Hand-over after the visit to a parcel carrier's technical workshop.

They want a four-rotor cargo drone that takes single parcels from a depot to villages where a van loses an hour. The workshop will build and repair the aircraft itself, 20 a year.

What they asked for:

- **Parcel:** 2 kg in a closed box that keeps rain off, with room for a parcel of 250 x 140 x 100 mm. The box must report its own position after it is handed over.
- **Hand-over:** the drone lets the box go by itself, into someone's hands or after landing, with a fall of 150 mm at most. A power failure must never drop it. One person fits the next box without tools.
- **Flight:** 20 minutes in hover with a full box, drawing 980 W. Their chargers take 22.2 V packs.
- **Size and mass:** take-off below 9 kg. Rotor tips inside a 1.4 m square, which is their landing frame.
- **Transport:** everything except the parcel box goes into a van crate of 500 x 500 x 800 mm inside, propellers fitted, packed without tools.
- **Weather:** -20 to +50 °C, IP24.
- **Rough use:** landings at 3 g with a full box. One foot may catch with 40 N sideways. The box must stay on at four times its full weight.
- **Safety:** a pilot on the ground can take over by radio, and whoever stands at the aircraft can block the motors by hand.

Cost: they have 5,000 euros per aircraft for parts, material and outside work, battery included. At this volume they will not pay for expensive tooling, and a broken piece should be replaceable within days.

They did not ask for flight to continue after a motor failure. I told them we would say plainly what happens then.

---

**What the brief turns into**

The mass budget for aircraft and box is 5.7 kg. The pieces add up to about 6.2 kg, so I size everything at 8.2 kg with the payload, or 80 N.

- Landing at 3 g: 3 x 80 / 4 = 60 N per foot.
- Full box, about 2.6 kg, at four times its weight: 100 N, or 25 N at each of four hanging points.
- Full thrust: 36 N per rotor, 144 N in all, 1.8 times the weight.

**1. Four large rotors**

With four rotors, a motor failure brings the aircraft down. Their size follows from the hover power.

Nothing yet keeps these 8 kg from falling on a villager, so that need is missed. A parachute must be added, with its own supply and a trigger that also stops the rotors. Its size and place have to be worked out, and the height it needs has to be tested. It and a new pack must add no mass in all, because hover already draws the full 980 W: half a kilogram more would make it 980 x (8.7 / 8.2)^1.5 = 1,070 W. Neither the parachute nor the new pack is in the model that follows, and both hold up its release.

The propellers are 508 mm. Ideal hover power goes with 1/diameter, so 381 mm propellers would need about 1,300 W instead of 980 W. The motors stand 1,000 mm apart diagonally, which leaves about 65 mm between blade tips and canopy. Across the tips the aircraft measures about 1,215 mm.

The motors drive directly and give 0.5 N m steady and 0.85 N m peak. Hover needs about 0.47 N m, an estimate still to be tested. Two ball bearings carry each shaft.

**2. Arms that fold down**

Folded sideways, each rotor would lie 335 mm along the body from its pivot, and blades turned along the body would reach over 900 mm end to end. Turned across it, they would strike the canopy. Folded down, with the legs off and the blades turned along the arms, the aircraft measures about 350 x 440 x 680 mm. The crate has room beside it for the legs.

**3. A hinge whose lock pin carries no flight load**

A foot stands 417 mm out from its pivot, so a landing puts 60 N x 0.417 m = 25 N m into the hinge. Thrust gives only 36 x 0.335 = 12 N m. Both push the arm up against a bridge across the clevis. At a mean lever of 14 mm that is 1,790 N, or 21 MPa shear in the bridge's two 6 x 7 mm ends. Bending governs: 1,790 N x 22.2 mm / 8 / 49 mm³ = 101 MPa, and 6061-T6 yields at 240 MPa. The sprung 5.9 mm lock pin only keeps the arm from dropping.

Clevis and knuckle are milled from 6061. The arm is 6063 tube, 20 x 20 x 0.8. Where the knuckle's plug ends, landing gives 60 N x 365 mm / 373 mm³ = 59 MPa. At the receiver arm's 8 mm cable hole it is 60 x 356 / 276 = 77 MPa, under half of the tube's yield of 170 MPa.

**4. Two plates as the body**

The clevises stand between two 6061 plates 34 mm apart. The landing moment becomes about 700 N in each plate (25 N m / 35.6 mm). It compresses the upper one, so that is 2 mm thick and the lower 1.2 mm. Carbon sheet would be lighter. Aluminium is cheaper to buy and cut, and the lower plate also cools the four speed controllers.

**5. Legs that come off by hand**

Each printed ASA leg slides over a 12 x 12 x 1 mm aluminium spigot and is kept by a snap button. A foot caught at 40 N puts 40 x 312 / 144 = 87 MPa into the spigot, about half its yield. The legs hold the tracker's cover 112 mm above the ground and its rod antenna about 106 mm.

**6. A latch that holds without power**

Electromagnets would need current for the whole flight and drop the box when it fails. A single hook would let a 308 mm box swing. Instead, two 6 mm rods pass through four keyhole lugs on the box. Moved 14 mm, their 3.2 mm necks stand in the lugs, and the 4.2 mm slots let them out.

A servo with a 7 mm crank drives both rods through a slotted yoke. At each end of travel the crank is at dead centre, so the rods cannot turn it back. Friction under a full box is taken as 30 N, which needs 0.21 N m; the servo gives 0.67 N m steady. The 180° swing takes about 0.5 s. One switch reports the latch shut. Another feels the box, and the latch then closes.

**7. A box that hangs from metal**

The box is 308 x 186 x 132 mm without the lid's skirts, in 1.2 mm polypropylene. Two aluminium angles under the lid take the load from four hand screws to the hangers. The screws pass through slots 6 mm long, because the walls shrink more than the angles in the cold. The tracker, with its own cell, sits under the floor, where the parcel and the rails hide the sky. A second, ready-made one of 30 g, with a satellite receiver and its own cell, is therefore screwed under the lid. It is 14 mm thick and leaves 115 mm above the floor, or 108 mm above the lower tracker's screw ends.

**8. Rain and cold**

The canopy is 0.9 mm ASA with foam strips round the belly. Its arm notches stay open. Boards are therefore varnished, speed controllers potted, and the pods have drain slots. Metal spacers run through the printed pods, so the motor plate's screws clamp metal only and keep their tension.

**9. Power and wiring**

A 16 Ah six-cell pack holds 355 Wh. Four motors at 30 A and the electronics draw 123 A at peak; the fuse and anti-spark plug are rated 150 A. Only the three motor leads run through each arm, plus the pilot receiver's cable in one. They pass over the pivot, with a loop in the body that pays out when the arm folds. An arming button under the nose blocks all four controllers.

**Bought:** motors, propellers, controllers, battery, servo, switches, radios, lid tracker, flight controller, satellite receiver, landing sensor, bushes, springy snap buttons and fasteners.

**How the pieces are made**

- Plates, shelves, yoke and motor plates: laser-cut aluminium. Hangers, lid rails and battery tray are also bent.
- Clevis and knuckle: milled. One shape of each serves all four corners.
- Pods, legs, keels, latch guides and housings: filament-printed ASA. Legs are printed on one flank, so they bend along the layers.
- Canopy: vacuum formed on one tool, then routed.
- Pins, rods, barrels and knobs: turned.
- Arm tubes, spigots and cross bars: sawn and, where needed, drilled.
- Box: cut flat, bent hot, welded.
- Belly, gaskets, pads and feet: laser-cut from ASA, foam and rubber sheet.
- Power and service boards: soldered and varnished. Lock springs: coiled.

**Assembly**

1. Press nuts and posts into the lower plate.
2. Build each arm complete with pod, motor, clevis and lock; screw the clevises to the plate.
3. Fit belly, standoffs, camera, servo, switches and latch.
4. Fit boards, flight controller and speed controllers; plug in.
5. Close with the upper plate, then add the battery tray.
6. Push on the legs; fit battery, canopy and propellers.
7. Build the box and push it home with the latch open.

For service, two rubber loops free the canopy and bare the battery and the arm locks.

**Check against the brief**

- 2 kg payload: met by calculation; a 250 x 140 x 100 mm parcel fits, with 8 mm to spare in height.
- Own position report: to be tested. The tracker under the floor has a 433 MHz and a mobile radio but no satellite receiver, so its position may be coarse. The one under the lid sees the sky through the plastic and reports over the mobile network. Where there is none, only the 433 MHz signal is left, and the need is missed. The carrier must say which villages have coverage; for the others, the 433 MHz tracker needs a satellite receiver under the lid and a receiving station within its range.
- Fall below 150 mm: met, about 106 mm.
- Held without power: met, by dead centre.
- Tool-free box change: met. One person pushes up 2.6 kg, flared guides lead the lugs in, and the latch closes by itself.
- 20 minutes at 980 W: missed with a worn or cold pack, to be tested with a new one. It takes 327 of 355 Wh, which leaves 8 % for wind, ageing and cold. This is the weakest point. Worn to 80 %, the pack lasts 17 minutes. The workshop warms each pack before a cold start and replaces it when worn to 90 %, but by then this one holds only 320 Wh. To last 20 minutes at that age with a tenth in reserve, a pack must hold at least 327 / (0.9 x 0.9) = 404 Wh. As it must also make up for the parachute's mass, it calls for cells with more energy per kilogram. Which ones has to be worked out, and whether they still give 123 A must be tested.
- 22.2 V: met, by six cells of 3.7 V, which the new pack must keep.
- Below 9 kg: to be weighed with the parachute and the new pack. Without them it is 8.2 kg by calculation, about 0.5 kg over my own budget.
- 1.4 m square: met, about 1,215 mm.
- Crate, no tools: met, at about 350 x 440 x 680 mm folded, but the canopy must come off to reach the locks.
- -20 to +50 °C, IP24 and a dry parcel in the rain: to be tested.
- 3 g landing and 40 N at a foot: to be tested. By calculation the hinge's bridge and the tube bear the landing and the spigot bears the 40 N; the hinge under side load and the printed legs and pods still have to be worked out. The lower plate is estimated to yield near 10 g, also untested.
- Box at four times its weight: to be tested.
- Radio take-over: not shown for the whole route. The pilot's receiver is fitted, but its range has to be compared with the distance to the villages, and the carrier must say where the pilot stands.
- Motor failure: missed. The aircraft falls, and nothing slows it until the parachute is worked out, fitted and tested.
- Motor block by hand: met while the rotors stand still, to be tested while they turn. The button lies under the body behind the rotors, so it is not safe to reach once they turn. The flight controller therefore stops the rotors at touchdown and opens the latch only once they stand. Whoever stands at the aircraft gets a hand-held radio button, which blocks the motors of the landed aircraft from outside the blades' reach. This button isn't in the model yet and must be chosen before release. It speaks to the telemetry modem, which listens to more than one sender; the flight controller ignores it in the air. One is kept at the depot and one at each landing place.
- 5,000 euros: not costed. Aluminium instead of carbon, printed housings and a single forming tool serve it, but all parts and the tool must be priced, with the parachute and the new pack.
- Replacement within days: not shown. With a filament printer, the workshop can make the printed pieces itself; delivery times of all others must be asked, and slow ones kept in stock.

design.py (build123d, millimetres) builds the pieces and their assembly, and ends with product, the parts list, where each made piece names the folder of its shop programs. Its other words: bodies: what moves as one, the first standing still; joins: how the copies of a body hold; joints: a tree, each at 0 in the pose drawn; stops: copies that meet at the end of a range; loops: pins that close a linkage; followers: pushed along until they touch; springs: their two ends; cables: drawn only; order: each copy with the way it comes from, and how far; show: about six seconds of the product at work; along: threaded on before the wire is fixed; carries: the load of its use; yearly: how many are made in a year; spec: the ratings, loads, sizes and flows of such a product; drives: what moves each axis; tools: tool points with their payload; balances: it walks, flies, swims or balances. Part 1 of 4:

FILE: design.py
"""Parcel quadcopter: four folding arms, a faceted canopy, and a box on a servo latch."""

import math
from functools import cache

from build123d import *


# Layout
MOTOR_DIAGONAL = 1000
ARM_YAW = 42.5  # from the x axis
DIHEDRAL = 2.5
ARM_LENGTH = 335  # pivot to rotor axis
PIVOT_Z = 323
FOLD = 90  # downward
CORNERS = [(1, 1), (-1, 1), (-1, -1), (1, -1)]
BLADE_ANGLES = [116, 42, 82, 48]  # from the x axis
RECEIVER_ARM = 2  # the arm at -x, -y
MOTOR_XY = MOTOR_DIAGONAL / 2 / math.sqrt(2)
PIVOT_X = MOTOR_XY - ARM_LENGTH * math.cos(math.radians(ARM_YAW))
PIVOT_Y = MOTOR_XY - ARM_LENGTH * math.sin(math.radians(ARM_YAW))

# Hole sizes
CLEAR_M3, CLEAR_M4 = 3.4, 4.5
CORE_M3 = 2.5
CLINCH_HOLE, CLINCH_HEIGHT = 4.2, 1.5  # self-clinching M3 nuts and standoffs
PILOT_22, PILOT_29 = 1.7, 2.3  # tapping screws 2.2 and 2.9
LEAD_IN = 0.4

RIM_Z, SHOULDER_Z, TOP_Z = 298, 361, 416
FLANK_X, FLANK_LEAN = 139, 6
CORNER_U, CORNER_LEAN = 23.5, 5  # the facet that each arm passes, beyond its pivot
BROW_Z, BROW_LEAN = 348, 15
NOSE_X, NOSE_Y, NOSE_LEAN = 36, 219, 5
CREASE_Z, CREASE_LEAN = 355, 10
CHEEK_X, CHEEK_Y, CHEEK_LEAN = 103, 166, 3  # where the slanted nose facet begins
RIDGE_X = 44  # half width of the flat top
CANOPY_WALL, CANOPY_RADIUS = 0.9, 6
NOTCH_FLANK, NOTCH_NOSE, NOTCH_RADIUS = 19, 26, 10  # to each side of the arm
KNOB_Z, KNOB_D, KNOB_NECK, KNOB_LENGTH, KNOB_THREAD = 354, 12, 6, 12, 7.5
LOOP_CORD, LOOP_STANDOFF, LOOP_SPREAD = 2.5, 5, 20
STUB_Y, STUB_Z, STUB_LENGTH = -104, 352, 22
SMA_HOLE = 6.5  # SMA bulkhead, 1/4-36

UPPER_T, LOWER_T, BELLY_T, SHELF_T = 2, 1.2, 0.8, 1  # landing loaded, the upper plate buckles at 17 g and the lower begins to yield at 10
DECK_GAP = 34  # between the centre plates
LOWER_TOP = 307
LOWER_Z = LOWER_TOP - LOWER_T
BELLY_Z = LOWER_Z - BELLY_T
UPPER_Z = LOWER_TOP + DECK_GAP
UPPER_TOP = UPPER_Z + UPPER_T
PLATE_X, PLATE_Y = 112, 140
BELLY_INSET = 4.2  # squeezes the gaskets by a third
ARM_SLOT_BACK = -14  # room for the folded arm
STANDOFF_D, STANDOFF_THREAD = 6, 8
STANDOFF_PLACES = [(103, 0), (42, 132)]  # one quadrant
BELLY_SCREW = (58, 168)
TONGUE_WIDTH, TONGUE_U, PAD_T = 16, 23, 2  # the canopy's seats
NOTCH_Z = UPPER_TOP + PAD_T
GASKET_T, GASKET_WIDTH, GASKET_Z = 6, 4, BELLY_Z - 2.5
GASKET_SIDE_Y, GASKET_NOSE_X = 105, 88
PLATE_NOSE = 205
ANCHOR_X, ANCHOR_SCREW_Y = 119, 6

# Arm hinge, about the pivot: u along the arm, v across, w up
CLEVIS_BACK, CLEVIS_FRONT, CLEVIS_WIDTH, CLEVIS_GAP = -27, 17, 35, 22.2
CLEVIS_LOW, CLEVIS_HIGH = LOWER_TOP - PIVOT_Z, UPPER_Z - PIVOT_Z
CLEVIS_CORNER, POCKET_CORNER, RELIEF_D = 3, 5.2, 6
WEB_FRONT, WEB_TOP = -20, 3
CLEVIS_SCREWS = [(u, v) for u in (-23, 12.5) for v in (-14.3, 14.3)]
CLEVIS_THREAD = 7.5
CHEEK_HOLE, CHEEK_HOLES = 7, [(-12, 11.5), (-3, 11.5), (-12, -10.5), (-3, -10.5), (5.5, -10.5)]  # to save weight
STOP = 11  # the bridge's underside and its back, from the pivot
PIVOT_D, BUSH_D, BUSH_LENGTH, BUSH_FLANGE = 5, 7, 5, 1
KNUCKLE_R, KNUCKLE_WIDTH = 17, 20
PLUG, PLUG_END, PLUG_LEAD = 17.9, 52, 1  # 0.25 of glue a side
CHANNEL, CHANNEL_FLOOR, HUB_TOP, HUB_HALF = 10.4, -4.5, 5.5, 6
CHANNEL_DRAIN_U, CHANNEL_DRAIN_D = HUB_HALF + CHANNEL / 2, 4
TUBE_SCREWS = (26, 44)

# Arm lock, from the cheek's outer face
LOCK_RADIUS, LOCK_D, LOCK_TRAVEL = 12, 6, 5
BARREL_THREAD, BARREL_PITCH, BARREL_STUD, BARREL_RELIEF = 10, 1, 6.2, (8.6, 1.6)
BARREL_HEX, BARREL_LENGTH, BARREL_FLOOR, BARREL_STEM_HOLE = 12, 18.5, 15.8, 3.2
PIN_D, PIN_TIP, PIN_CONE, PIN_SHOULDER, PIN_SLEEVE, PIN_STEM = 5.9, -11.5, (4.5, 1.5), 1.8, 4, 3
LOCK_KNOB_D, LOCK_KNOB_WAIST, LOCK_KNOB_LENGTH, LOCK_KNOB_RIM = 14, 8, 8, 4
LOCK_SPRING = dict(wire=0.6, outer=5.6, active_coils=7, free_length=17.5, fitted_length=BARREL_FLOOR - PIN_SHOULDER)

TUBE, TUBE_WALL, TUBE_CORNER = 20, 0.8, 0.8
TUBE_START, TUBE_END = 18, ARM_LENGTH - 29
PEG_U, PEG_D = -45, 4  # from the rotor axis

# Pod, about the rotor axis
POD_R, POD_HALF, POD_WALL, POD_FLOOR, POD_MOUTH_R = 33, 16, 1.8, 2.4, 27.5
COLLAR_END, COLLAR_WIDTH, COLLAR_BLEND, COLLAR_GAP = -62, 28, 25, 0.4
EAR_U, EAR_LENGTH, EAR_V, EAR_REACH, EAR_SEAT = -57, 10, 18, 23, 6
POST_R, POST_D = 25.5, 12
SPACER_LENGTH, SPACER_PROUD = 30, 0.2  # flush with the pod's top and proud of the washers' seats, so the screws clamp metal only, at 0.6 N m
SPACER_FOOT = POD_HALF - SPACER_LENGTH
POST_SINK = POD_HALF + SPACER_FOOT + SPACER_PROUD
SPACER_D, POST_WASHER, EAR_WASHER, NUT_POCKET = 6, 9, 7, 5.7
POD_RIB, DRAIN_U, DRAIN_D = 3.2, 25, 3
VENT_ANGLES, VENT_R, VENT = (68, 90, 112), 21.5, (11, 3.5)
MOTOR_PLATE_D, MOTOR_PLATE_T = 61, 2
AIR_SLOT_R, LEAD_U, LEAD_HOLE = 21, -20.8, 10

# Motor and propeller
MOTOR_D, MOTOR_HEIGHT, MOTOR_BASE_D = 52, 29, 44
MOTOR_BOLT_R, MOTOR_RELIEF = 12.5, 11  # motor foot: 4 x M3 on a 25 circle
STATOR_D, STATOR_STACK, STATOR_Z, STATOR_TEETH, MAGNETS = 46, 12, 7, 24, 28
MAGNET_WIDTH, SLOT_MOUTH, COIL_ROOT, COIL_TIP = 4, 1.4, 2.8, 5  # a wound tooth's width at both ends
MOTOR_TUBE_D, MOTOR_BEARINGS_Z, MOTOR_SHAFT = 14, (1, 19), 4  # bearings 684
RING_Z, CAP_Z, CAP_TOP = 5, 19, 27
PROP_D, PROP_PITCH, PROP_HUB_D, PROP_HUB_T = 508, 157, 22, 5
PROP_SCREW = 6  # propeller seat: 4 pilot, 2 x M3 at 12
BLADE = [(8, 15, 4.6, 0), (25, 20, 4.4, 8), (48, 34, 4, 19), (85, 46, 3.6, None), (125, 44, 3, None), (170, 36, 2.4, None),
         (215, 26, 1.7, None), (242, 17, 1.2, None), (PROP_D / 2, 7, 0.8, None)]  # radius, chord, thickness, set angle
PROP_CAP_T = 2

LEG_ROOT_U, LEG_SPLAY = 5, 11  # from the rotor axis, toward the arm's tip
LEG_TOP, LEG_WIDE, LEG_FOOT, LEG_WALL, LEG_EDGE = 19, 26, 14, 1.4, 1.2
HEAD_U, HEAD_DEPTH, KEEL_WIDE = -19, 28, 24
FLANGE_U, FLANGE_TOP, FLANGE_LOW = -28, 17, 24
SPIGOT, SPIGOT_WALL, SPIGOT_TOP, SPIGOT_END = 12, 1, -22, 68  # square tube, at depths along the leg from the pod's floor
SOCKET, SOCKET_BOSS, KEEL_POCKET = SPIGOT + 0.3, 17.5, (-10, 12, 18, 13)  # the pocket's place, length, width and depth
SNAP_DEPTH, SNAP_D, SNAP_HOLE, SNAP_STAND, SNAP_LEAF, SNAP_PRESS = 58, 5, 5.5, 3, (30, 6, 0.4), 8  # the button that keeps the leg on, and its swing
SNAP_WALL, SNAP_DISH = 1.6, (9, 14)  # room for the thumb
FOOT_T, LEG_SOLE, LEG_DRAIN = 4, 2, 3
LEG_SHRINK = 0.2  # drawn this much long, since it shrinks on the bed
LEG_PRINT_TURN = -90  # lies along the printer's bed

# Pilot's receiver, on one arm
RECEIVER_U, RECEIVER_CASE, RECEIVER_FLOOR = 76, (42, 48, 13), 2
RECEIVER_SHIFT, RECEIVER_CABLE_U, RECEIVER_CABLE_HOLE, HOOD_SCREW_V = 3.5, -14.5, 8, 19
RECEIVER, RECEIVER_PLUG = (16, 28, 7), (4, 2.8)  # the plug passes the saddle's bore

# Battery and avionics
BATTERY, BATTERY_Y, BATTERY_VOLTS, MOTOR_AMPS = (76, 190, 65), -8, 22.2, 30
TRAY_T, TRAY_TAB, TRAY_SCREW = 1.5, (40, 14), (50, 84)
STRAP_Y, STRAP_WIDTH, STRAP_T, MAT_T = 45, 20, 1.5, 2
HATCH = (88, 140)
BOARD_T, BOARD_Z = 1.6, LOWER_Z + 6
BOARD_TOP = BOARD_Z + BOARD_T
POWER_BOARD, POWER_Y, POWER_HOLES = (76, 70), 97, (32, 30.5)
OUTLET_X, OUTLET_Y, XT60_PITCH = 28, (-15, 4), 7.2  # XT60 sockets
INLET_Y, QS8, QS8_PITCH, QS8_PIN = 23, (30, 15, 22, 20), 15, 6  # upright QS8 socket: length, width, height, its plug's grip
FEED_PORTS = dict(feed_1=(0, -29), feed_2=(14, -29))
ESC, ESC_AT, GAP_PAD = (32, 22, 8), (86, 54), (30, 20, 0.5)  # the lower plate is their heat sink
BULLET_D, BULLET_SUNK, BULLET_SLEEVE, BULLET_PITCH, BULLET_Z = 3.5, 7, (4.2, 12), 6.5, 4.7  # motor leads' plugs
SERVICE_BOARD, SERVICE_Y, SERVICE_HOLES = (88, 62), -81, (40, 27)
SERVICE_PORTS = dict(feed_1=(-26, 24), feed_2=(39, -7), power_1=(-10, 25), power_2=(4, 25), signals=(17, 25), servo=(30, 25), shut=(39, 15), loaded=(39, 5))
CONTROLLER, CONTROLLER_SHELF, DAMPER_AT = (70, 44, 14), (96, 46), (42, 17)
DAMPER, DAMPER_NECK, DAMPER_LIP, DAMPER_WALL = (11, 12), 6, (8.5, 1.5), 0.7  # 4 x 0.35 N/mm under 50 g: 27 Hz, below the rotors' 65
PLUG_WIDTHS = {"Signal plug": 7.5, "Serial plug": 10, "Service plug": 12.5, "Power plug": 7}  # JST GH of 4, 6 and 8 ways; 2 ways at 2.0 pitch
PLUG_HEIGHT, PLUG_LENGTH, PLUG_SUNK = 4.2, 6, 3
SHELF_Z = LOWER_TOP + DAMPER[1]
CONTROLLER_Z = SHELF_Z + SHELF_T
GNSS_Y, GNSS, GNSS_SHELF_D, GNSS_POST_R, GNSS_CABLE_HOLE = -158, (48, 14), 68, 28.5, 10
GNSS_SHELF_Z = UPPER_TOP + DECK_GAP
MODEM_Y, MODEM, MODEM_SCREW = -182, (50, 34, 12), 11
BUTTON_AT, BUTTON_HOLE = (-42, 180), 12.2
GROMMETS, GROMMET_HOLE = [(32, -36), (12, 180)], 12

# Camera dome
DOME_Y, DOME_R, DOME_FLAT_R, DOME_DEPTH, DOME_WALL, DOME_SCREW = 175, 30, 20, 24, 1.8, 22
SENSOR, LENS_X, LENS_D = (30, 18, 15), 8, 11

BOX, BOX_Y, BOX_Z, BOX_T = (308, 186, 132), 14, 136, 1.2
BOX_TOP = BOX_Z + BOX[2]
END_FLANGE, LID_SKIRT, LID_PLAY = 13, 8, 1
RAIL_T, RAIL_LENGTH, RAIL_TOP, RAIL_EAR, RAIL_WEB, RAIL_TAB = 1, 281, 12, (30, 26), 12, (22, 33)
LID_KNOB_X, LID_KNOB_DROP, RIVET_NUT_HOLE = 134, 27, 6
LID_KNOB_SLOT = 6  # under the knob's collar: in the cold the wall shrinks along the lid's rail
HANGER_WIDTH, HANGER_T, HANGER_SCREW_Y = 20, 2, 71
FLAG, FLAG_ROOT = (12, 12), 12  # the hanger's tab that works the box's switch

# Tracker under the box
TRACKER_X, TRACKER_LOBE, LOBE_R, TRACKER_WAIST = -38, (96, 62), 14, (90, 59)
TRACKER_FLOOR, TRACKER_RIM, TRACKER_RIM_WIDTH = 1.2, 7, 7
COVER_BASE, COVER_FLAT, COVER_DEPTH, COVER_WALL, COVER_SCREW = (134, 84), (114, 62), 23, 1.4, (50, 24)
ANTENNA_DROP, ANTENNA_DROOP, ANTENNA_LENGTH, ANTENNA_D = 14, 3, 260, (10, 5)
BLADE_ANTENNA, BLADE_AT, BLADE_SCREW, ANTENNA_PLUG = (58, 17, 6), (102, -69), 20, (33, 8, 4)
PORT_BLOCKS, PORT_FACE, PORT_HEIGHT = [(-58, 52, -1), (-42, 22, 1)], 77, 10  # middle, length and side: for the charging socket and the switch
PORT_X, PORT_DUCT, CHARGE_SOCKET, TRACKER_SWITCH = -42, 3, (12, 6.4, 12), (7, 12)
TRACKER_MODULE, TRACKER_CELL = (34, 34, 8), (51.5, 34, 10)
LID_TRACKER, LID_TRACKER_LUGS, LID_TRACKER_SCREW = (56, 30, 14), (78, 10, 3), 34  # under the lid, where it sees the sky

# Latch
ROD_X, ROD_Z, ROD_D, PARCEL_DROP = 60, 289, 6, 105
SERVO_AT, CRANK, CRANK_PIN = (-12, 45), 7, (6, 10)  # disc horn, 4 x M3 on a 14 circle
LATCH_TRAVEL, CRANK_SWING = 2 * CRANK, 180  # between dead centres, where the latch cannot turn the crank
LUG_Y, LUG_TOP, KEYHOLE, KEY_SLOT = 80, 7.5, 6.8, 4.2
NECK_D, NECK_LENGTH, NECK_CHAMFER, NECK_CONE = 3.2, 6, 0.6, 3  # the cone, 25 degrees, centres the lug as the latch shuts
GUIDE, GUIDE_LOW, GUIDE_SCREW, GUIDE_BORE = (18, 36), 8, 11, 6.4
FORK, FORK_MOUTH, FORK_BLOCK, FORK_FLARE, FORK_ROOF = (21, 5), (28, 9), (31, 13), 5, LUG_TOP + 0.5  # at its roof the keyholes are centred
BAR_D, BAR_WALL, BAR_SOCKET = 8, 1, 7
BAR_END, BAR_END_OUT, ROD_SOCKET, ROD_THREAD = (22, 12, 16), 8, 4, 8
GUIDE_FACE = LUG_Y + GUIDE[1] / 2
ROD_FROM, ROD_TO = -GUIDE_FACE - LATCH_TRAVEL - ROD_SOCKET, GUIDE_FACE + ROD_SOCKET  # about the box's middle
SERVO_CASE, SERVO_AXIS, SERVO_HOLES, SERVO_EAR_T, SERVO_EAR_HOLE = (40.4, 20), 10.1, (49.5, 10), 2.5, 4.4  # standard servo, 25-tooth spline
SERVO_Z = LOWER_TOP + SERVO_EAR_T
HORN_Z, HORN_T, HORN_D = SERVO_Z - 16.6, 4, 20
YOKE_T, YOKE_BAR, YOKE_SWELL, YOKE_SLOT = 3, 12, 18, CRANK_PIN[0] + 0.2
YOKE_Y, YOKE_Z = SERVO_AT[1] - CRANK, ROD_Z - ROD_D / 2 - YOKE_T
SWITCH_PITCH, SWITCH_T, SWITCH_HINGE, SWITCH_LEVER, SWITCH_PRESSED = 9.5, 6.4, (-8.6, 7.6), 32, 4  # subminiature microswitch; the tip stands 0.8 past switching and 1.1 from its stop
SWITCH_FREE, SWITCH_STOP, SWITCH_LEG, SWITCH_SLOT = 12.5, 2, 4, (4.8, 2.4)
SWITCH_REACH = SWITCH_HINGE[1] + SWITCH_LEVER * math.sin(math.radians(SWITCH_PRESSED)) + 0.15
SHUT_SWITCH = (28, YOKE_Y - YOKE_BAR / 2 - SWITCH_REACH, YOKE_Z + (YOKE_T - SWITCH_T) / 2)
LOAD_SWITCH = (ROD_X - FLAG_ROOT - 1.5 * HANGER_T + SWITCH_T / 2, BOX_Y - SWITCH_HINGE[0] - SWITCH_LEVER, BOX_TOP + FLAG[1] + SWITCH_REACH)
BRACKET_SCREWS = [(26, -9), (26, 11)]

UP = (Align.CENTER, Align.CENTER, Align.MIN)
DOWN = (Align.CENTER, Align.CENTER, Align.MAX)
FLIP = Rot(180, 0, 0)

# Frames of the four arms: at the pivot and level, at the pivot along the tube, and at the rotor axis
YAWS = [math.degrees(math.atan2(sy * math.sin(math.radians(ARM_YAW)), sx * math.cos(math.radians(ARM_YAW)))) for sx, sy in CORNERS]
HINGES = [Pos(sx * PIVOT_X, sy * PIVOT_Y, PIVOT_Z) * Rot(0, 0, yaw) for (sx, sy), yaw in zip(CORNERS, YAWS)]
ARMS = [hinge * Rot(0, -DIHEDRAL, 0) for hinge in HINGES]
PODS = [arm * Pos(ARM_LENGTH, 0, 0) for arm in ARMS]
NOSE_SIDE = [sx * sy for sx, sy in CORNERS]  # the sign of v that looks toward the nearer nose; also the rotor's hand
LEG_AXIS = Pos(LEG_ROOT_U, 0, -POD_HALF) * Rot(0, -LEG_SPLAY, 0)
LEG_LEAN = math.radians(LEG_SPLAY + DIHEDRAL)
LEG_LENGTH = ((PODS[0] * LEG_AXIS).position.Z - LEG_FOOT / 2 * math.sin(LEG_LEAN)) / math.cos(LEG_LEAN) - FOOT_T + LEG_SHRINK
LEG_DROP = LEG_LENGTH * math.cos(math.radians(LEG_SPLAY))
LEG_TAPER = math.degrees(math.atan((LEG_WIDE - LEG_FOOT) / 2 / LEG_DROP))
SEAT_W, SEAT_WIDE = -POD_HALF - FLANGE_TOP, LEG_WIDE - 2 * FLANGE_TOP * math.tan(math.radians(LEG_TAPER))  # where the leg meets the keel
SEAT_OUT = LEG_ROOT_U + LEG_TOP / 2 + FLANGE_TOP * math.tan(math.radians(LEG_SPLAY) - math.atan((LEG_TOP - LEG_FOOT) / 2 / LEG_LENGTH))
LEG_PULL = round(SPIGOT_END - FLANGE_TOP + 2)
SNAP_AT = LEG_AXIS * Pos(0, 0, -SNAP_DEPTH) * Rot(0, -90, 0) * Rot(0, 0, 180)  # z out through the inboard face, x down the leg
LEG_ON_BED = Rot(0, 0, LEG_PRINT_TURN) * Rot(90 - LEG_TAPER, 0, 0) * Pos(0, SEAT_WIDE / 2, -SEAT_W)


def at(frame, x=0, y=0, z=0):
    """A point of a frame, in the product's coordinates."""
    return tuple(round(v, 3) for v in (frame * Pos(x, y, z)).position)


def way(frame, x, y, z):
    """A direction of a frame, in the product's coordinates."""
    return tuple(round(v, 5) for v in ((frame * Pos(x, y, z)).position - frame.position).normalized())


def four(x, y, centre=(0, 0)):
    """A point and its mirror images in both axes."""
    return list(dict.fromkeys((centre[0] + sx * x, centre[1] + sy * y) for sx, sy in CORNERS))


def ring(radius, count, start, centre=(0, 0)):
    angles = [math.radians(start + 360 * k / count) for k in range(count)]
    return [(centre[0] + radius * math.cos(a), centre[1] + radius * math.sin(a)) for a in angles]


def hinge_xy(u, v, k=0):
    return at(HINGES[k], u, v)[:2]


def flank_x(z):
    return FLANK_X - (z - RIM_Z) * math.tan(math.radians(FLANK_LEAN))


def on_flank(y, z):
    """A frame on the outside of the +x flank: z points outward, x down the slope."""
    return Pos(flank_x(z), y, z) * Rot(0, 90 - FLANK_LEAN, 0)


# Hole patterns of the centre frame
CLEVIS_HOLES = [hinge_xy(u, v, k) for k in range(4) for u, v in CLEVIS_SCREWS]
STANDOFFS = [p for place in STANDOFF_PLACES for p in four(*place)]
GUIDES = four(ROD_X, LUG_Y, (0, BOX_Y))
GUIDE_HOLES = [(x, y + s * GUIDE_SCREW) for x, y in GUIDES for s in (-1, 1)]
ANCHOR_HOLES = four(ANCHOR_X, ANCHOR_SCREW_Y)
DOME_HOLES = four(0, DOME_SCREW, (0, DOME_Y))
MODEM_HOLES = four(0, MODEM_SCREW, (0, MODEM_Y))
SERVO_MIDDLE = (SERVO_AT[0] + SERVO_AXIS - SERVO_CASE[0] / 2, SERVO_AT[1])
SERVO_NUTS = four(SERVO_HOLES[0] / 2, SERVO_HOLES[1] / 2, SERVO_MIDDLE)
BOARD_POSTS = four(*POWER_HOLES, (0, POWER_Y)) + four(*SERVICE_HOLES, (0, SERVICE_Y))
KEY_HOLE, KEY_HOLES = 5, four(POWER_HOLES[0], 0, (0, POWER_Y - POWER_HOLES[1])) + four(SERVICE_HOLES[0], 0, (0, SERVICE_Y - SERVICE_HOLES[1]))  # over covered board screws
TRAY_NUTS = four(*TRAY_SCREW, (0, BATTERY_Y))
GNSS_POSTS = ring(GNSS_POST_R, 3, 270, (0, GNSS_Y))
THROUGH_HOLES = STANDOFFS + GUIDE_HOLES + ANCHOR_HOLES + DOME_HOLES + MODEM_HOLES + BRACKET_SCREWS
HANGER_HOLES = four(ROD_X, HANGER_SCREW_Y)
LOBE_HOLES = four(*TRACKER_LOBE)
COVER_HOLES = four(*COVER_SCREW)
BLADE_HOLES = four(BLADE_SCREW, 0, BLADE_AT)
LID_TRACKER_HOLES = four(LID_TRACKER_SCREW, 0)


# ---------------------------------------------------------------- shared features

def outline(points, radius=0):
    """A polygon with its corners rounded."""
    with BuildSketch() as shape:
        turn = sum(a[0] * b[1] - a[1] * b[0] for a, b in zip(points, points[1:] + points[:1]))
        Polygon(*(points if turn > 0 else points[::-1]), align=None)
        if radius:
            fillet(shape.vertices(), radius)
    return shape.sketch


def punch(places, d):
    """Round holes in the sketch in hand."""
    with Locations(*places):
        Circle(d / 2, mode=Mode.SUBTRACT)


def tapped_m3(depth):
    """A blind M3 hole under each place in hand, drilled four pitches deeper."""
    Cylinder(1.5, depth, align=DOWN, mode=Mode.SUBTRACT)
    Cylinder(CORE_M3 / 2, depth + 2, align=DOWN, mode=Mode.SUBTRACT)


def lead_in(d):
    """A chamfer at the mouth of a hole that runs down from each place in hand."""
    Cone(d / 2 - LEAD_IN, d / 2 + LEAD_IN, 2 * LEAD_IN, align=DOWN, mode=Mode.SUBTRACT)


def both_faces(places, width):
    """Frames at (u, w) on the two faces that lie width apart across y, z outward."""
    return [Pos(u, s * width / 2, w) * Rot(-90 * s, 0, 0) for u, w in places for s in (1, -1)]


def turned(profile):
    """A solid of revolution about z from (radius, z) points."""
    with BuildPart() as body:
        with BuildSketch(Plane.XZ):
            add(outline(profile))
        revolve(axis=Axis.Z)
    return body.part


def flange(length, height, t):
    """A wall bent up through 90 degrees, inside radius t, from the edge x = 0 of a sheet on z = 0."""
    with BuildPart() as wall:
        with BuildSketch(Plane.XZ):
            with Locations((0, 2 * t)):
                Circle(2 * t)
                Circle(t, mode=Mode.SUBTRACT)
            Rectangle(2 * t, 2 * t, align=(Align.MIN, Align.MIN), mode=Mode.INTERSECT)
            with Locations((t, 2 * t)):
                Rectangle(t, height - 2 * t, align=(Align.MIN, Align.MIN))
        extrude(amount=length / 2, both=True)
    return wall.part


def both_sides(reach):
    """Frames for two flanges that face each other across y."""
    return [Rot(0, 0, turn) * Pos(reach, 0, 0) for turn in (90, -90)]


# ---------------------------------------------------------------- canopy and belly

def facet(x, y, z, heading, lean):
    """The plane through a point that looks toward heading and leans inward."""
    return Plane((x, y, z), z_dir=way(Rot(0, 0, heading) * Rot(0, -lean, 0), 1, 0, 0))


def canopy_facets():
    """The facets of one quadrant."""
    brow_u = CORNER_U - (BROW_Z - RIM_Z) * math.tan(math.radians(CORNER_LEAN))
    crease_y = NOSE_Y - (CREASE_Z - RIM_Z) * math.tan(math.radians(NOSE_LEAN))
    return [
        facet(FLANK_X, 0, RIM_Z, 0, FLANK_LEAN),
        facet(*hinge_xy(CORNER_U, 0), RIM_Z, ARM_YAW, CORNER_LEAN),
        facet(*hinge_xy(brow_u, 0), BROW_Z, ARM_YAW, BROW_LEAN),
        facet(NOSE_X, NOSE_Y, RIM_Z, math.degrees(math.atan2(CHEEK_X - NOSE_X, NOSE_Y - CHEEK_Y)), CHEEK_LEAN),
        facet(0, NOSE_Y, RIM_Z, 90, NOSE_LEAN),
        facet(0, crease_y, CREASE_Z, 90, CREASE_LEAN),
        facet(RIDGE_X, 0, TOP_Z, 0, math.degrees(math.atan2(flank_x(SHOULDER_Z) - RIDGE_X, TOP_Z - SHOULDER_Z))),
    ]


@cache
def canopy_body(inset, bottom):
    """The solid within the canopy's outside less inset, down to the height bottom."""
    with BuildPart() as core:
        with Locations((0, 0, TOP_Z - CANOPY_RADIUS)):
            Box(3 * FLANK_X, 3 * NOSE_Y, TOP_Z - RIM_Z + 30, align=DOWN)
        for plane in canopy_facets():
            p, n = plane.offset(-CANOPY_RADIUS).origin, plane.z_dir
            for sx, sy in four(1 if abs(n.X) > 0.01 else 0, 1 if abs(n.Y) > 0.01 else 0):
                split(bisect_by=Plane((sx * p.X, sy * p.Y, p.Z), z_dir=(sx * n.X, sy * n.Y, n.Z)), keep=Keep.BOTTOM)
    with BuildPart() as body:
        add(core.part.solid().offset_3d([], CANOPY_RADIUS - inset, kind=Kind.ARC))
        split(bisect_by=Plane.XY.offset(bottom), keep=Keep.TOP)
    return body.part


def rim_outline(inset, radius):
    """The canopy's rim in plan, drawn in by inset."""
    flank, corner, _, cheek, nose = canopy_facets()[:5]
    lines = [(n := Vector(p.z_dir.X, p.z_dir.Y).normalized(), n.dot(p.origin) - inset) for p in (flank, corner, cheek, nose)]
    quarter = [((c * m.Y - d * n.Y) / n.cross(m).Z, (d * n.X - c * m.X) / n.cross(m).Z) for (n, c), (m, d) in zip(lines, lines[1:])]
    return outline([(sx * x, sy * y) for sx, sy in CORNERS for x, y in quarter[::sx * sy]], radius)


def make_canopy():
    with BuildPart() as canopy:
        add(canopy_body(0, RIM_Z))
        add(canopy_body(CANOPY_WALL, RIM_Z - 5), mode=Mode.SUBTRACT)
        for hinge, side in zip(HINGES, NOSE_SIDE):  # a notch over each arm
            with BuildSketch(Plane(hinge * Pos(0, side * (NOTCH_NOSE - NOTCH_FLANK) / 2, NOTCH_Z - PIVOT_Z) * Plane.YZ.location)):
                RectangleRounded(NOTCH_NOSE + NOTCH_FLANK, 2 * (NOTCH_Z - RIM_Z), NOTCH_RADIUS, align=(Align.CENTER, Align.MAX))
            extrude(amount=2 * CORNER_U, mode=Mode.SUBTRACT)
        with Locations(*[Rot(0, 0, turn) * on_flank(0, KNOB_Z) for turn in (0, 180)]):
            Cylinder(CLEAR_M3 / 2, 8, mode=Mode.SUBTRACT)
        with Locations(on_flank(STUB_Y, STUB_Z)):
            Cylinder(SMA_HOLE / 2, 8, mode=Mode.SUBTRACT)
    return canopy.part


def canopy_knob_profile():
    r, neck, groove = KNOB_D / 2, KNOB_NECK / 2, LOOP_CORD + 0.5
    low, high = LOOP_STANDOFF - groove / 2, LOOP_STANDOFF + groove / 2
    return [(r, 0), (r, low), (neck, low), (neck, high), (r, high), (r, KNOB_LENGTH - 2), (r - 2, KNOB_LENGTH)]


def make_canopy_knob():
    with BuildPart() as knob:
        add(turned([(0, 0), *canopy_knob_profile(), (0, KNOB_LENGTH)]))
        with Locations(FLIP):
            tapped_m3(KNOB_THREAD)
    return knob.part


LOOP_DROP = (KNOB_Z - RIM_Z + 6) / math.cos(math.radians(FLANK_LEAN))  # knob to the anchor's horn, along the flank


def make_loop_anchor():
    """Reaches out under the canopy's rim, and takes the rubber loop in the groove of its horn."""
    horn = Plane(on_flank(0, KNOB_Z) * Pos(LOOP_DROP, 0, 0))
    with BuildPart() as anchor:
        with BuildSketch(Plane.XZ):
            inner, low, under_rim = ANCHOR_X - 6, RIM_Z - 9, RIM_Z - 0.6
            add(outline([(inner, BELLY_Z), (inner, low + 6), (inner + 6, low), (FLANK_X + 1, low), (FLANK_X + 1, under_rim), (FLANK_X - 7, under_rim), (FLANK_X - 7, BELLY_Z)]))
        extrude(amount=LOOP_SPREAD / 2 + 1, both=True)
        with BuildSketch(horn.offset(-2)):
            SlotOverall(LOOP_SPREAD - LOOP_CORD, KNOB_NECK, rotation=90)
        extrude(amount=LOOP_STANDOFF + 4)
        with BuildSketch(horn.offset(LOOP_STANDOFF + 2)):  # lip
            SlotOverall(LOOP_SPREAD + 2, KNOB_NECK + 4, rotation=90)
        extrude(amount=2.5)
        with Locations(*[(x, y, BELLY_Z) for x, y in ANCHOR_HOLES if x > 0]):
            Cylinder(PILOT_29 / 2, 8, align=DOWN, mode=Mode.SUBTRACT)
    return anchor.part


def arm_slots():
    with Locations(*[Pos(*hinge_xy(ARM_SLOT_BACK, 0, k)) * Rot(0, 0, YAWS[k]) for k in range(4)]):
        RectangleRounded(3 * CORNER_U, CLEVIS_GAP, 1, align=(Align.MIN, Align.CENTER), mode=Mode.SUBTRACT)


def make_belly():
    with BuildPart() as belly:
        with BuildSketch():
            add(rim_outline(BELLY_INSET, 3))
            arm_slots()
            with Locations(SERVO_MIDDLE):
                RectangleRounded(SERVO_HOLES[0] + 10, SERVO_CASE[1] + 2, 3, mode=Mode.SUBTRACT)
            punch(THROUGH_HOLES + four(*BELLY_SCREW), CLEAR_M3)
            with Locations(*[Pos(*p) * Rot(0, 0, YAWS[i // 4]) for i, p in enumerate(CLEVIS_HOLES)]):  # the clevis screws clamp metal only
                Circle(3.6, mode=Mode.SUBTRACT)
            punch(four(*DAMPER_AT), DAMPER_LIP[0] + 1)
            punch(GROMMETS, GROMMET_HOLE)
            punch([BUTTON_AT], BUTTON_HOLE)
        extrude(amount=BELLY_T)
    return belly.part


def gasket(x, y, width, length):
    """A length of soft foam inside the canopy's rim, against splashes from below; the belly's edge presses into it."""
    inset = CANOPY_WALL + (GASKET_Z - RIM_Z) * math.tan(math.radians(NOSE_LEAN))
    with BuildPart() as strip:
        with BuildSketch():
            add(rim_outline(inset, CANOPY_RADIUS - 1))
            add(rim_outline(inset + GASKET_WIDTH, 2), mode=Mode.SUBTRACT)
            with Locations((x, y)):
                Rectangle(width, length, mode=Mode.INTERSECT)
        extrude(amount=GASKET_T)
    return strip.part


def make_side_gasket():
    return gasket(FLANK_X, 0, 4 * GASKET_WIDTH, 2 * GASKET_SIDE_Y)


def make_nose_gasket():
    return gasket(0, NOSE_Y, 2 * GASKET_NOSE_X, NOSE_Y)


def make_canopy_pad():
    with BuildPart() as pad:
        with BuildSketch():
            RectangleRounded(TONGUE_U - CLEVIS_FRONT + 1, TONGUE_WIDTH, 1)
        extrude(amount=PAD_T)
    return pad.part


def make_camera_dome():
    with BuildPart() as dome:
        for less, mode in ((0, Mode.ADD), (DOME_WALL, Mode.SUBTRACT)):
            with BuildSketch(Plane.XZ):
                with BuildLine():
                    side = TangentArc((DOME_R - less, 0), (DOME_FLAT_R - less / 2, less - DOME_DEPTH), tangent=(0, -1))
                    Polyline(side @ 1, (0, less - DOME_DEPTH), (0, 0), side @ 0)
                make_face()
            revolve(axis=Axis.Z, mode=mode)
        for s in (-1, 1):  # screw bosses
            with BuildSketch(Plane.YZ):
                add(outline([(s * (DOME_SCREW - 4), 0), (s * (DOME_R - 1), 0), (s * (DOME_R - 2.5), -10), (s * (DOME_SCREW - 4), 1 - DOME_DEPTH)]))
            extrude(amount=3.5, both=True)
        with Locations(*four(0, DOME_SCREW)):
            Cylinder(PILOT_29 / 2, 8, align=DOWN, mode=Mode.SUBTRACT)
        with Locations(*[(x, y, -DOME_DEPTH) for x, y in four(LENS_X, 0)]):
            Cylinder(LENS_D / 2 + 0.2, 6, mode=Mode.SUBTRACT)
    return dome.part


# ---------------------------------------------------------------- centre frame

def plate_quarter():
    """The edge of both centre plates from the flank round one clevis."""
    half = CLEVIS_WIDTH / 2 + 1
    return [(PLATE_X, 82), hinge_xy(-8, -half - 3), hinge_xy(CLEVIS_FRONT, -half), hinge_xy(CLEVIS_FRONT, half), hinge_xy(CLEVIS_BACK + 4, half + 1)]


def plate_windows(windows):
    for points in windows:
        for sx, sy in CORNERS:
            add(outline([(sx * x, sy * y) for x, y in points], 5), mode=Mode.SUBTRACT)


def make_lower_plate():
    quarter = [(ANCHOR_X + 6, 12), (PLATE_X, 26), *plate_quarter(), (62, PLATE_Y), (BELLY_SCREW[0] + 7, BELLY_SCREW[1] + 6), (28, PLATE_NOSE)]
    with BuildPart() as plate:
        with BuildSketch():
            add(outline([(sx * x, sy * y) for sx, sy in CORNERS for x, y in quarter[::sx * sy]], 2))
            arm_slots()
            plate_windows([[(70, 8), (94, 8), (103, 24), (103, 35), (70, 35)]])
            for x, y, width, length in [(0, 0, 28, 40), (0, POWER_Y + 3, 50, 46), (0, SERVICE_Y, 66, 46), (0, -144, 66, 30), (0, 144, 60, 12), (-43, 0, 34, 18), (46, 0, 30, 18),
                                        (-24, -180, 32, 22), (24, -180, 32, 22), (-16, 174, 24, 34), (37, 169, 24, 26)]:
                with Locations((x, y)):
                    RectangleRounded(width, length, 5, mode=Mode.SUBTRACT)
            with Locations(SERVO_MIDDLE):
                RectangleRounded(SERVO_CASE[0] + 0.6, SERVO_CASE[1] + 0.6, 1, mode=Mode.SUBTRACT)
            punch(THROUGH_HOLES + CLEVIS_HOLES, CLEAR_M3)
            punch(four(*BELLY_SCREW) + SERVO_NUTS + BOARD_POSTS, CLINCH_HOLE)
            punch(four(*DAMPER_AT), DAMPER_NECK)
            punch(GROMMETS, GROMMET_HOLE)
            punch([BUTTON_AT], BUTTON_HOLE)
        extrude(amount=LOWER_T)
    return plate.part


def make_upper_plate():
    quarter = [*plate_quarter(), (52, PLATE_Y)]
    with BuildPart() as plate:
        with BuildSketch():
            add(outline([(sx * x, sy * y) for sx, sy in CORNERS for x, y in quarter[::sx * sy]], 2))
            with Locations((0, GNSS_Y)):
                Circle(GNSS_SHELF_D / 2)
            with Locations(*[Pos(*hinge_xy(TONGUE_U, 0, k)) * Rot(0, 0, YAWS[k]) for k in range(4)]):
                RectangleRounded(TONGUE_WIDTH, TONGUE_WIDTH, 2, align=(Align.MAX, Align.CENTER))
            plate_windows([[(62, 6), (90, 6), (101, 22), (101, 74), (84, 90), (62, 62)]])
            for y, width, length, radius in [(BATTERY_Y, *HATCH, 12), (108, 72, 44, 6), (-112, 68, 32, 6)]:
                with Locations((0, y)):
                    RectangleRounded(width, length, radius, mode=Mode.SUBTRACT)
            punch([(0, GNSS_Y)], 3 * GNSS_CABLE_HOLE)
            punch(CLEVIS_HOLES + STANDOFFS + GNSS_POSTS, CLEAR_M3)
            punch(TRAY_NUTS, CLINCH_HOLE)
            punch(KEY_HOLES, KEY_HOLE)
        extrude(amount=UPPER_T)
    return plate.part


def make_standoff():
    with BuildPart() as post:
        Cylinder(STANDOFF_D / 2, DECK_GAP, align=UP)
        chamfer(post.edges().filter_by(GeomType.CIRCLE), 0.3)
        with Locations(Pos(0, 0, DECK_GAP), FLIP):
            tapped_m3(STANDOFF_THREAD)
    return post.part


TRAY_BEND = BATTERY[1] / 2 + 2 - TRAY_T  # where the end tabs leave the floor


def tray_floor():
    with BuildSketch() as floor:
        Rectangle(BATTERY[0], 2 * TRAY_BEND - 8)
        Rectangle(TRAY_TAB[0], 2 * TRAY_BEND)
        with Locations(*four(0, TRAY_SCREW[1])):
            SlotOverall(2 * TRAY_SCREW[0] + 12, 12)
        with GridLocations(18, 38, 4, 4):
            SlotOverall(31, 12, rotation=90, mode=Mode.SUBTRACT)
        punch(four(*TRAY_SCREW), CLEAR_M3)
    return floor.sketch


def make_battery_tray():
    with BuildPart() as tray:
        extrude(tray_floor(), amount=TRAY_T)
        with Locations(*both_sides(TRAY_BEND)):
            add(flange(*TRAY_TAB, TRAY_T))
    return tray.part


def make_battery_mat():
    with BuildPart() as mat:
        with BuildSketch():
            RectangleRounded(BATTERY[0] - 2, BATTERY[1] - 8, 4)
        extrude(amount=MAT_T)
    return mat.part


def make_controller_shelf():
    with BuildPart() as shelf:
        with BuildSketch():
            RectangleRounded(*CONTROLLER_SHELF, 5)
            with GridLocations(32, 0, 2, 1):
                RectangleRounded(24, 26, 4, mode=Mode.SUBTRACT)
            punch(four(*DAMPER_AT), DAMPER_NECK)
        extrude(amount=SHELF_T)
    return shelf.part


def make_ground_plane():
    """The satellite receiver's shelf."""
    with BuildPart() as shelf:
        with BuildSketch():
            Circle(GNSS_SHELF_D / 2)
            punch([(0, 0)], GNSS_CABLE_HOLE)
            punch(ring(GNSS_POST_R, 3, 270), CLEAR_M3)
        extrude(amount=SHELF_T)
    return shelf.part


def bare_board(size, holes, pins=()):
    with BuildPart() as board:
        with BuildSketch():
            RectangleRounded(*size, 3)
            punch(four(*holes), 3.2)
            for places, d in pins:
                punch(places, d)
        extrude(amount=BOARD_T)
    return board.part


OUTLETS = [(sx * OUTLET_X, OUTLET_Y[sy > 0]) for sx, sy in CORNERS]


def make_power_board():
    outlet_pins = [(x, y + s * XT60_PITCH / 2) for x, y in OUTLETS for s in (-1, 1)]
    return bare_board(POWER_BOARD, POWER_HOLES, [(outlet_pins, 2.7), (four(QS8_PITCH / 2, 0, (0, INLET_Y)), QS8_PIN + 0.2)])


def make_service_board():
    return bare_board(SERVICE_BOARD, SERVICE_HOLES)


# ---------------------------------------------------------------- arm hinge and lock

def clevis_plan():
    with BuildSketch() as plan:
        with Locations(((CLEVIS_BACK + CLEVIS_FRONT) / 2, 0)):
            RectangleRounded(CLEVIS_FRONT - CLEVIS_BACK, CLEVIS_WIDTH, CLEVIS_CORNER)
    return plan.sketch


def clevis_pocket():
    """The knuckle's room, open to the front and below."""
    with BuildSketch() as pocket:
        with Locations((WEB_FRONT, 0)):
            RectangleRounded(CLEVIS_FRONT - WEB_FRONT + 2 * POCKET_CORNER + 2, CLEVIS_GAP, POCKET_CORNER, align=(Align.MIN, Align.CENTER))
    return pocket.sketch


def clevis_window():
    """The wires' way, open to the back and above, with reliefs beside the bridge."""
    with BuildSketch() as window:
        with Locations((STOP - RELIEF_D / 2, 0)):
            Rectangle(STOP - CLEVIS_BACK + RELIEF_D, CLEVIS_GAP, align=(Align.MAX, Align.CENTER))
            SlotCenterToCenter(KNUCKLE_WIDTH + 0.2, RELIEF_D, rotation=90)
    return window.sketch


def make_clevis():
    with BuildPart() as clevis:
        with BuildSketch(Plane.XY.offset(CLEVIS_LOW)):
            add(clevis_plan())
        extrude(amount=DECK_GAP)
        with BuildSketch(Plane.XY.offset(STOP)):
            add(clevis_pocket())
        extrude(amount=-DECK_GAP, mode=Mode.SUBTRACT)
        with BuildSketch(Plane.XY.offset(WEB_TOP)):
            add(clevis_window())
        extrude(amount=DECK_GAP, mode=Mode.SUBTRACT)
        with BuildSketch(Plane.XZ):
            Circle(PIVOT_D / 2)
            with Locations((-LOCK_RADIUS, 0)):  # tapped in both cheeks: the lock goes on the nose side
                Circle(BARREL_THREAD / 2)
            with Locations(*CHEEK_HOLES):
                Circle(CHEEK_HOLE / 2)
        extrude(amount=CLEVIS_WIDTH, both=True, mode=Mode.SUBTRACT)
        with Locations(*both_faces([(0, 0)], CLEVIS_WIDTH)):
            lead_in(PIVOT_D)
        with Locations(*[place for u, v in CLEVIS_SCREWS for place in (Pos(u, v, CLEVIS_HIGH), Pos(u, v, CLEVIS_LOW) * FLIP)]):
            tapped_m3(CLEVIS_THREAD)
    return clevis.part


LOCK_HOLES = [ring(LOCK_RADIUS, 1, angle - DIHEDRAL)[0] for angle in (180, 180 + FOLD)]  # flight, stowage


def knuckle_profile():
    """Seen along the pivot; the flat on top is level when the arm is spread."""
    with BuildSketch() as profile:
        Circle(KNUCKLE_R)
        add(outline([(0, -PLUG / 2), (PLUG_END - PLUG_LEAD, -PLUG / 2), (PLUG_END, PLUG_LEAD - PLUG / 2), (PLUG_END, KNUCKLE_R), (0, KNUCKLE_R)]))
        fillet(profile.vertices().filter_by(lambda v: abs(v.Y + PLUG / 2) < 0.01 and v.X < TUBE_START), 6.5)
        flat = [(u, STOP / math.cos(math.radians(DIHEDRAL)) - u * math.tan(math.radians(DIHEDRAL))) for u in (-KNUCKLE_R, TUBE_START + 4)]
        add(outline([*flat, (PLUG_END, PLUG / 2 + 0.5), (PLUG_END, 2 * KNUCKLE_R), (-KNUCKLE_R, 2 * KNUCKLE_R)]), mode=Mode.SUBTRACT)
    return profile.sketch


def make_knuckle():
    with BuildPart() as knuckle:
        with BuildSketch(Plane.XZ):
            add(knuckle_profile())
            punch([(0, 0)], BUSH_D)
            punch(LOCK_HOLES, LOCK_D)
        extrude(amount=KNUCKLE_WIDTH / 2, both=True)
        for places, d in (([(0, 0)], BUSH_D), (LOCK_HOLES, LOCK_D)):
            with Locations(*both_faces(places, KNUCKLE_WIDTH)):
                lead_in(d)
        with BuildSketch(Plane.YZ.offset(TUBE_START)):  # the plug, with a shoulder for the tube
            Rectangle(2 * TUBE, 2 * TUBE)
            Rectangle(PLUG, PLUG, mode=Mode.SUBTRACT)
        extrude(amount=PLUG_END, mode=Mode.SUBTRACT)
        for floor, start, end in ((HUB_TOP, -3 * KNUCKLE_R, 2 * PLUG_END), (CHANNEL_FLOOR, HUB_HALF, 2 * PLUG_END), (-KNUCKLE_R, -3 * KNUCKLE_R, -HUB_HALF)):
            with BuildSketch(Plane.XY.offset(floor)):  # wire channel: over the hub, along the plug, and a fork behind
                with Locations(((start + end) / 2, 0)):
                    SlotOverall(end - start, CHANNEL)
            extrude(amount=3 * KNUCKLE_R, mode=Mode.SUBTRACT)
        with Locations(*[(u, 0, 0) for u in TUBE_SCREWS]):
            Cylinder(1.5, TUBE, align=DOWN, mode=Mode.SUBTRACT)
        with Locations((CHANNEL_DRAIN_U, 0, 0)):  # drains the arm at its low end
            Cylinder(CHANNEL_DRAIN_D / 2, KNUCKLE_R, align=DOWN, mode=Mode.SUBTRACT)
    return knuckle.part


def make_lock_barrel():
    r, (relief_d, relief) = BARREL_THREAD / 2, BARREL_RELIEF
    with BuildPart() as barrel:
        with BuildSketch():
            RegularPolygon(BARREL_HEX / 2, 6, major_radius=False)
        extrude(amount=BARREL_LENGTH)
        add(turned([(0, -BARREL_STUD), (r - 0.7, -BARREL_STUD), (r, 0.7 - BARREL_STUD), (r, -relief), (relief_d / 2, -relief), (relief_d / 2, 0), (0, 0)]))
        with Locations((0, 0, BARREL_FLOOR)):
            Cylinder(LOCK_D / 2, 2 * BARREL_LENGTH, align=DOWN, mode=Mode.SUBTRACT)
        Cylinder(BARREL_STEM_HOLE / 2, BARREL_LENGTH, align=UP, mode=Mode.SUBTRACT)
    return barrel.part


def lock_pin_profile():
    """The sleeve meets the barrel's floor when the pin is drawn."""
    sleeve_end, end = BARREL_FLOOR - LOCK_TRAVEL, BARREL_LENGTH + LOCK_KNOB_LENGTH
    return [(PIN_CONE[0] / 2, PIN_TIP), (PIN_D / 2, PIN_TIP + PIN_CONE[1]), (PIN_D / 2, PIN_SHOULDER), (PIN_SLEEVE / 2, PIN_SHOULDER),
            (PIN_SLEEVE / 2, sleeve_end), (PIN_STEM / 2, sleeve_end), (PIN_STEM / 2, end - 0.4), (PIN_STEM / 2 - 0.4, end)]


def make_lock_pin():
    profile = lock_pin_profile()
    return turned([(0, profile[0][1]), *profile, (0, profile[-1][1])])


def lock_knob_profile():
    r, rim = LOCK_KNOB_D / 2, LOCK_KNOB_LENGTH - LOCK_KNOB_RIM
    return [(LOCK_KNOB_WAIST / 2, 0), (LOCK_KNOB_WAIST / 2, rim - 2), (r, rim), (r, LOCK_KNOB_LENGTH - 0.8), (r - 0.8, LOCK_KNOB_LENGTH)]


def make_lock_knob():
    """Screwed on until the stem's end lies flush, which sets the pin 4 deep in the knuckle."""
    return turned([(PIN_STEM / 2, 0), *lock_knob_profile(), (PIN_STEM / 2, LOCK_KNOB_LENGTH)])


def coil_spring(wire, outer, fitted_length, **_):
    with BuildPart() as spring:
        Cylinder(outer / 2, fitted_length, align=UP)
        Cylinder(outer / 2 - wire, fitted_length, align=UP, mode=Mode.SUBTRACT)
    return spring.part


def make_lock_spring():
    return coil_spring(**LOCK_SPRING)


# ---------------------------------------------------------------- arm, pod and leg

def tube_holes(receiver):
    """Place along the arm, wall (1 top, -1 bottom) and diameter."""
    holes = [(u, -1, CLEAR_M3) for u in TUBE_SCREWS] + [(ARM_LENGTH + PEG_U, -1, PEG_D + 0.2)]
    return holes + receiver * [(RECEIVER_U + RECEIVER_CABLE_U, 1, RECEIVER_CABLE_HOLE)]


def arm_tube(receiver):
    with BuildPart() as tube:
        with BuildSketch(Plane.YZ.offset(TUBE_START)):
            RectangleRounded(TUBE, TUBE, TUBE_CORNER)
            Rectangle(TUBE - 2 * TUBE_WALL, TUBE - 2 * TUBE_WALL, mode=Mode.SUBTRACT)
        extrude(amount=TUBE_END - TUBE_START)
        for u, wall, d in tube_holes(receiver):
            with Locations((u, 0, wall * TUBE / 2)):
                Cylinder(d / 2, 4 * TUBE_WALL, mode=Mode.SUBTRACT)
    return tube.part


def make_arm_tube():
    return arm_tube(False)


def make_receiver_arm_tube():
    return arm_tube(True)


POD_POSTS = ring(POST_R, 4, 45)
EARS = four(0, EAR_V, (EAR_U, 0))

@cache
def pod_half():
    """What both halves share; the split face lies on z = 0."""
    with BuildPart() as half:
        with BuildSketch() as plan:
            Circle(POD_R)
            Rectangle(-COLLAR_END, COLLAR_WIDTH, align=(Align.MAX, Align.CENTER))
            fillet(plan.vertices().filter_by(lambda v: -POD_R < v.X < -1 and abs(v.Y) > 1), COLLAR_BLEND)
        extrude(amount=POD_HALF)
        chamfer(half.edges().group_by(Axis.Z)[-1], 0.8)
        with BuildSketch(Plane.YZ.offset(EAR_U)):  # clamp ears
            shoulder = POD_HALF - 0.8
            side = [(EAR_REACH, 0), (EAR_REACH, shoulder - (EAR_REACH - COLLAR_WIDTH / 2)), (COLLAR_WIDTH / 2, shoulder)]
            add(outline(side + [(-v, w) for v, w in side[::-1]]))
        extrude(amount=EAR_LENGTH / 2, both=True)
        with BuildSketch():  # the room inside, less four posts
            Circle(POD_R - POD_WALL)
            with PolarLocations(POST_R + POST_D / 4, 4, 45):
                SlotOverall(1.5 * POST_D, POST_D, mode=Mode.SUBTRACT)
        extrude(amount=POD_HALF - POD_FLOOR, mode=Mode.SUBTRACT)
        with Locations((COLLAR_END, 0, 0)):
            Box(-COLLAR_END - POD_MOUTH_R, TUBE + 0.3, TUBE, align=(Align.MIN, Align.CENTER, Align.CENTER), mode=Mode.SUBTRACT)
            Box(-COLLAR_END - POD_R - 1, 3 * EAR_REACH, COLLAR_GAP, align=(Align.MIN, Align.CENTER, Align.CENTER), mode=Mode.SUBTRACT)  # the clamp's gap
        with Locations(*POD_POSTS):  # metal spacers, bonded in with toughened epoxy, pilot and tie the halves
            Cylinder(SPACER_D / 2 + 0.1, 2 * POD_HALF, mode=Mode.SUBTRACT)
            with Locations(FLIP):
                lead_in(SPACER_D + 0.2)
        with Locations(*EARS):
            Cylinder(CLEAR_M3 / 2, 2 * POD_HALF, mode=Mode.SUBTRACT)
    return half.part


def make_pod_top():
    with BuildPart() as top:
        add(pod_half())
        with BuildSketch():  # open under the motor plate
            Circle(POD_MOUTH_R)
            with PolarLocations(POST_R + POST_D / 4, 4, 45):
                SlotOverall(1.5 * POST_D, POST_D, mode=Mode.SUBTRACT)
        extrude(amount=POD_HALF, mode=Mode.SUBTRACT)
        with BuildSketch(Plane.XY.offset(EAR_SEAT)):  # pockets for the clamp's lock nuts
            with Locations(*EARS):
                RegularPolygon(NUT_POCKET / 2, 6, major_radius=False)
        extrude(amount=POD_HALF, mode=Mode.SUBTRACT)
    return top.part


def spigot_socket(top, end):
    """The spigot's way, between two depths along the leg, in the part in hand."""
    with Locations(LEG_AXIS * Pos(0, 0, -top)):
        Box(SOCKET, SOCKET, end - top, align=DOWN, mode=Mode.SUBTRACT)


def socket_mouth(w, inward):
    """The socket's lead-in on the face at the height w; it runs up (inward 1) or down (-1)."""
    splay = math.radians(LEG_SPLAY)
    with BuildPart() as mouth:
        for z, grow in ((w, 2 * LEAD_IN), (w + 2 * LEAD_IN * inward, -2 * LEAD_IN)):
            with BuildSketch(Plane.XY.offset(z)):
                with Locations((LEG_ROOT_U - (z + POD_HALF) * math.tan(splay), 0)):
                    Rectangle(SOCKET / math.cos(splay) + grow, SOCKET + grow)
        loft()
    return mouth.part


def make_pod_bottom():
    with BuildPart() as bottom:
        add(pod_half().mirror(Plane.XY))
        floor = Plane.XY.offset(POD_FLOOR - POD_HALF)
        with Locations(LEG_AXIS * Pos(0, 0, 1.5 - SPIGOT_TOP)):  # boss for the leg's spigot
            Box(SOCKET_BOSS, SOCKET_BOSS, 2 * POD_HALF, align=DOWN)
        split(bisect_by=Plane.XY.offset(-POD_HALF), keep=Keep.TOP)
        post, boss, crest = POST_R - POST_D / 3, SOCKET_BOSS / 2, -SPIGOT_TOP - POD_HALF - 1
        for turn in (45, 135):  # ribs that take the leg's moment to the posts
            with BuildSketch(Plane.XZ.rotated((0, 0, turn))):
                side = [(post, floor.origin.Z), (post, 0), (post - POST_D / 4, 0), (boss, crest)]
                add(outline(side + [(-r, w) for r, w in side[::-1]]))
            extrude(amount=POD_RIB / 2, both=True)
        spigot_socket(SPIGOT_TOP + 0.15, FLANGE_TOP)
        with BuildSketch(Plane(LEG_AXIS).offset(-SPIGOT_TOP - 0.15)):  # the spigot stops on this bevel
            Rectangle(SOCKET, SOCKET)
        extrude(amount=1, taper=45, mode=Mode.SUBTRACT)
        with Locations(LEG_AXIS * Pos(0, 0, -SPIGOT_TOP)):
            Box(SOCKET - 2, SOCKET - 2, 2, align=UP, mode=Mode.SUBTRACT)
        add(socket_mouth(-POD_HALF, 1), mode=Mode.SUBTRACT)
        with BuildSketch(floor):  # vents, which also drain
            with Locations(*[Rot(0, 0, s * angle) * Pos(VENT_R, 0) for angle in VENT_ANGLES for s in (-1, 1)]):
                SlotOverall(*VENT)
            with Locations(*four(DRAIN_U, 0)):
                Circle(DRAIN_D / 2)
        extrude(amount=-POD_FLOOR, mode=Mode.SUBTRACT)
        with Locations((PEG_U, 0, -TUBE / 2)):
            Cylinder(PEG_D / 2, 2, align=UP)
        with Locations(*[(u, v, -POD_HALF) for u, v in POD_POSTS]):
            Cylinder(POST_WASHER / 2 + 0.3, POST_SINK, align=UP, mode=Mode.SUBTRACT)
        with BuildSketch(Plane.XY.offset(-EAR_SEAT)):  # seats for the clamp's washers, open outward
            with Locations(*four(0, EAR_REACH, (EAR_U, 0))):
                SlotCenterToCenter(2 * (EAR_REACH - EAR_V), EAR_WASHER + 0.4, rotation=90)
        extrude(amount=-POD_HALF, mode=Mode.SUBTRACT)
    return bottom.part


MOTOR_BOLTS = ring(MOTOR_BOLT_R, 4, 45)


def make_motor_plate():
    with BuildPart() as plate:
        with BuildSketch():
            Circle(MOTOR_PLATE_D / 2)
            punch([(0, 0)], MOTOR_RELIEF)
            punch(MOTOR_BOLTS, CLEAR_M3)
            punch(POD_POSTS, CLINCH_HOLE)
            punch([(LEAD_U, 0)], LEAD_HOLE)
            with PolarLocations(AIR_SLOT_R, 3, -90, 270):
                SlotOverall(15, 7, rotation=90, mode=Mode.SUBTRACT)
        extrude(amount=MOTOR_PLATE_T)
    return plate.part


def make_propeller_cap():
    with BuildPart() as cap:
        with BuildSketch():
            Circle(PROP_HUB_D / 2)
            punch([(0, 0)], MOTOR_SHAFT + 0.2)
            punch(four(PROP_SCREW, 0), 3.2)
        extrude(amount=PROP_CAP_T)
    return cap.part


def make_leg_keel():
    """Bonded under the pod, round the spigot; the leg's flange seats on it."""
    u, length, width, depth = KEEL_POCKET
    with BuildPart() as keel:
        with BuildSketch(Plane.XZ):
            add(outline([(HEAD_U, -POD_HALF), (FLANGE_U + 1, SEAT_W), (SEAT_OUT, SEAT_W), (LEG_ROOT_U + LEG_TOP / 2, -POD_HALF)]))
        extrude(amount=KEEL_WIDE / 2, both=True)
        chamfer(keel.edges().filter_by(lambda e: abs((e % 0).Z) > 0.5), LEG_EDGE)
        spigot_socket(SPIGOT_TOP, SPIGOT_END)
        add(socket_mouth(SEAT_W, 1), mode=Mode.SUBTRACT)
        with BuildSketch(Plane.XY.offset(-POD_HALF)):  # saves weight
            with Locations((u, 0)):
                RectangleRounded(length, width, 2)
        extrude(amount=-depth, mode=Mode.SUBTRACT)
    return keel.part


def make_leg_spigot():
    """Takes the leg's moment up into the pod."""
    with BuildPart() as spigot:
        with BuildSketch(Plane.XY.offset(-SPIGOT_END)):
            RectangleRounded(SPIGOT, SPIGOT, SPIGOT_WALL)
            Rectangle(SPIGOT - 2 * SPIGOT_WALL, SPIGOT - 2 * SPIGOT_WALL, mode=Mode.SUBTRACT)
        extrude(amount=SPIGOT_END - SPIGOT_TOP)
        with Locations(LEG_AXIS.inverse() * SNAP_AT):
            Cylinder(SNAP_HOLE / 2, SPIGOT, align=UP, mode=Mode.SUBTRACT)
    return spigot.part


def leg_section(depth, less):
    """Across the leg at a depth along it, drawn in by less: a rectangle with its corners cut."""
    share = depth / LEG_LENGTH
    a = (LEG_TOP + (LEG_FOOT - LEG_TOP) * share) / 2 - less
    b = (LEG_WIDE + (LEG_FOOT - LEG_WIDE) * share) / 2 - less
    quarter = [(a, b - a / 2), (a / 2, b)]
    return outline([(sx * x, sy * y) for sx, sy in CORNERS for x, y in quarter[::sx * sy]])
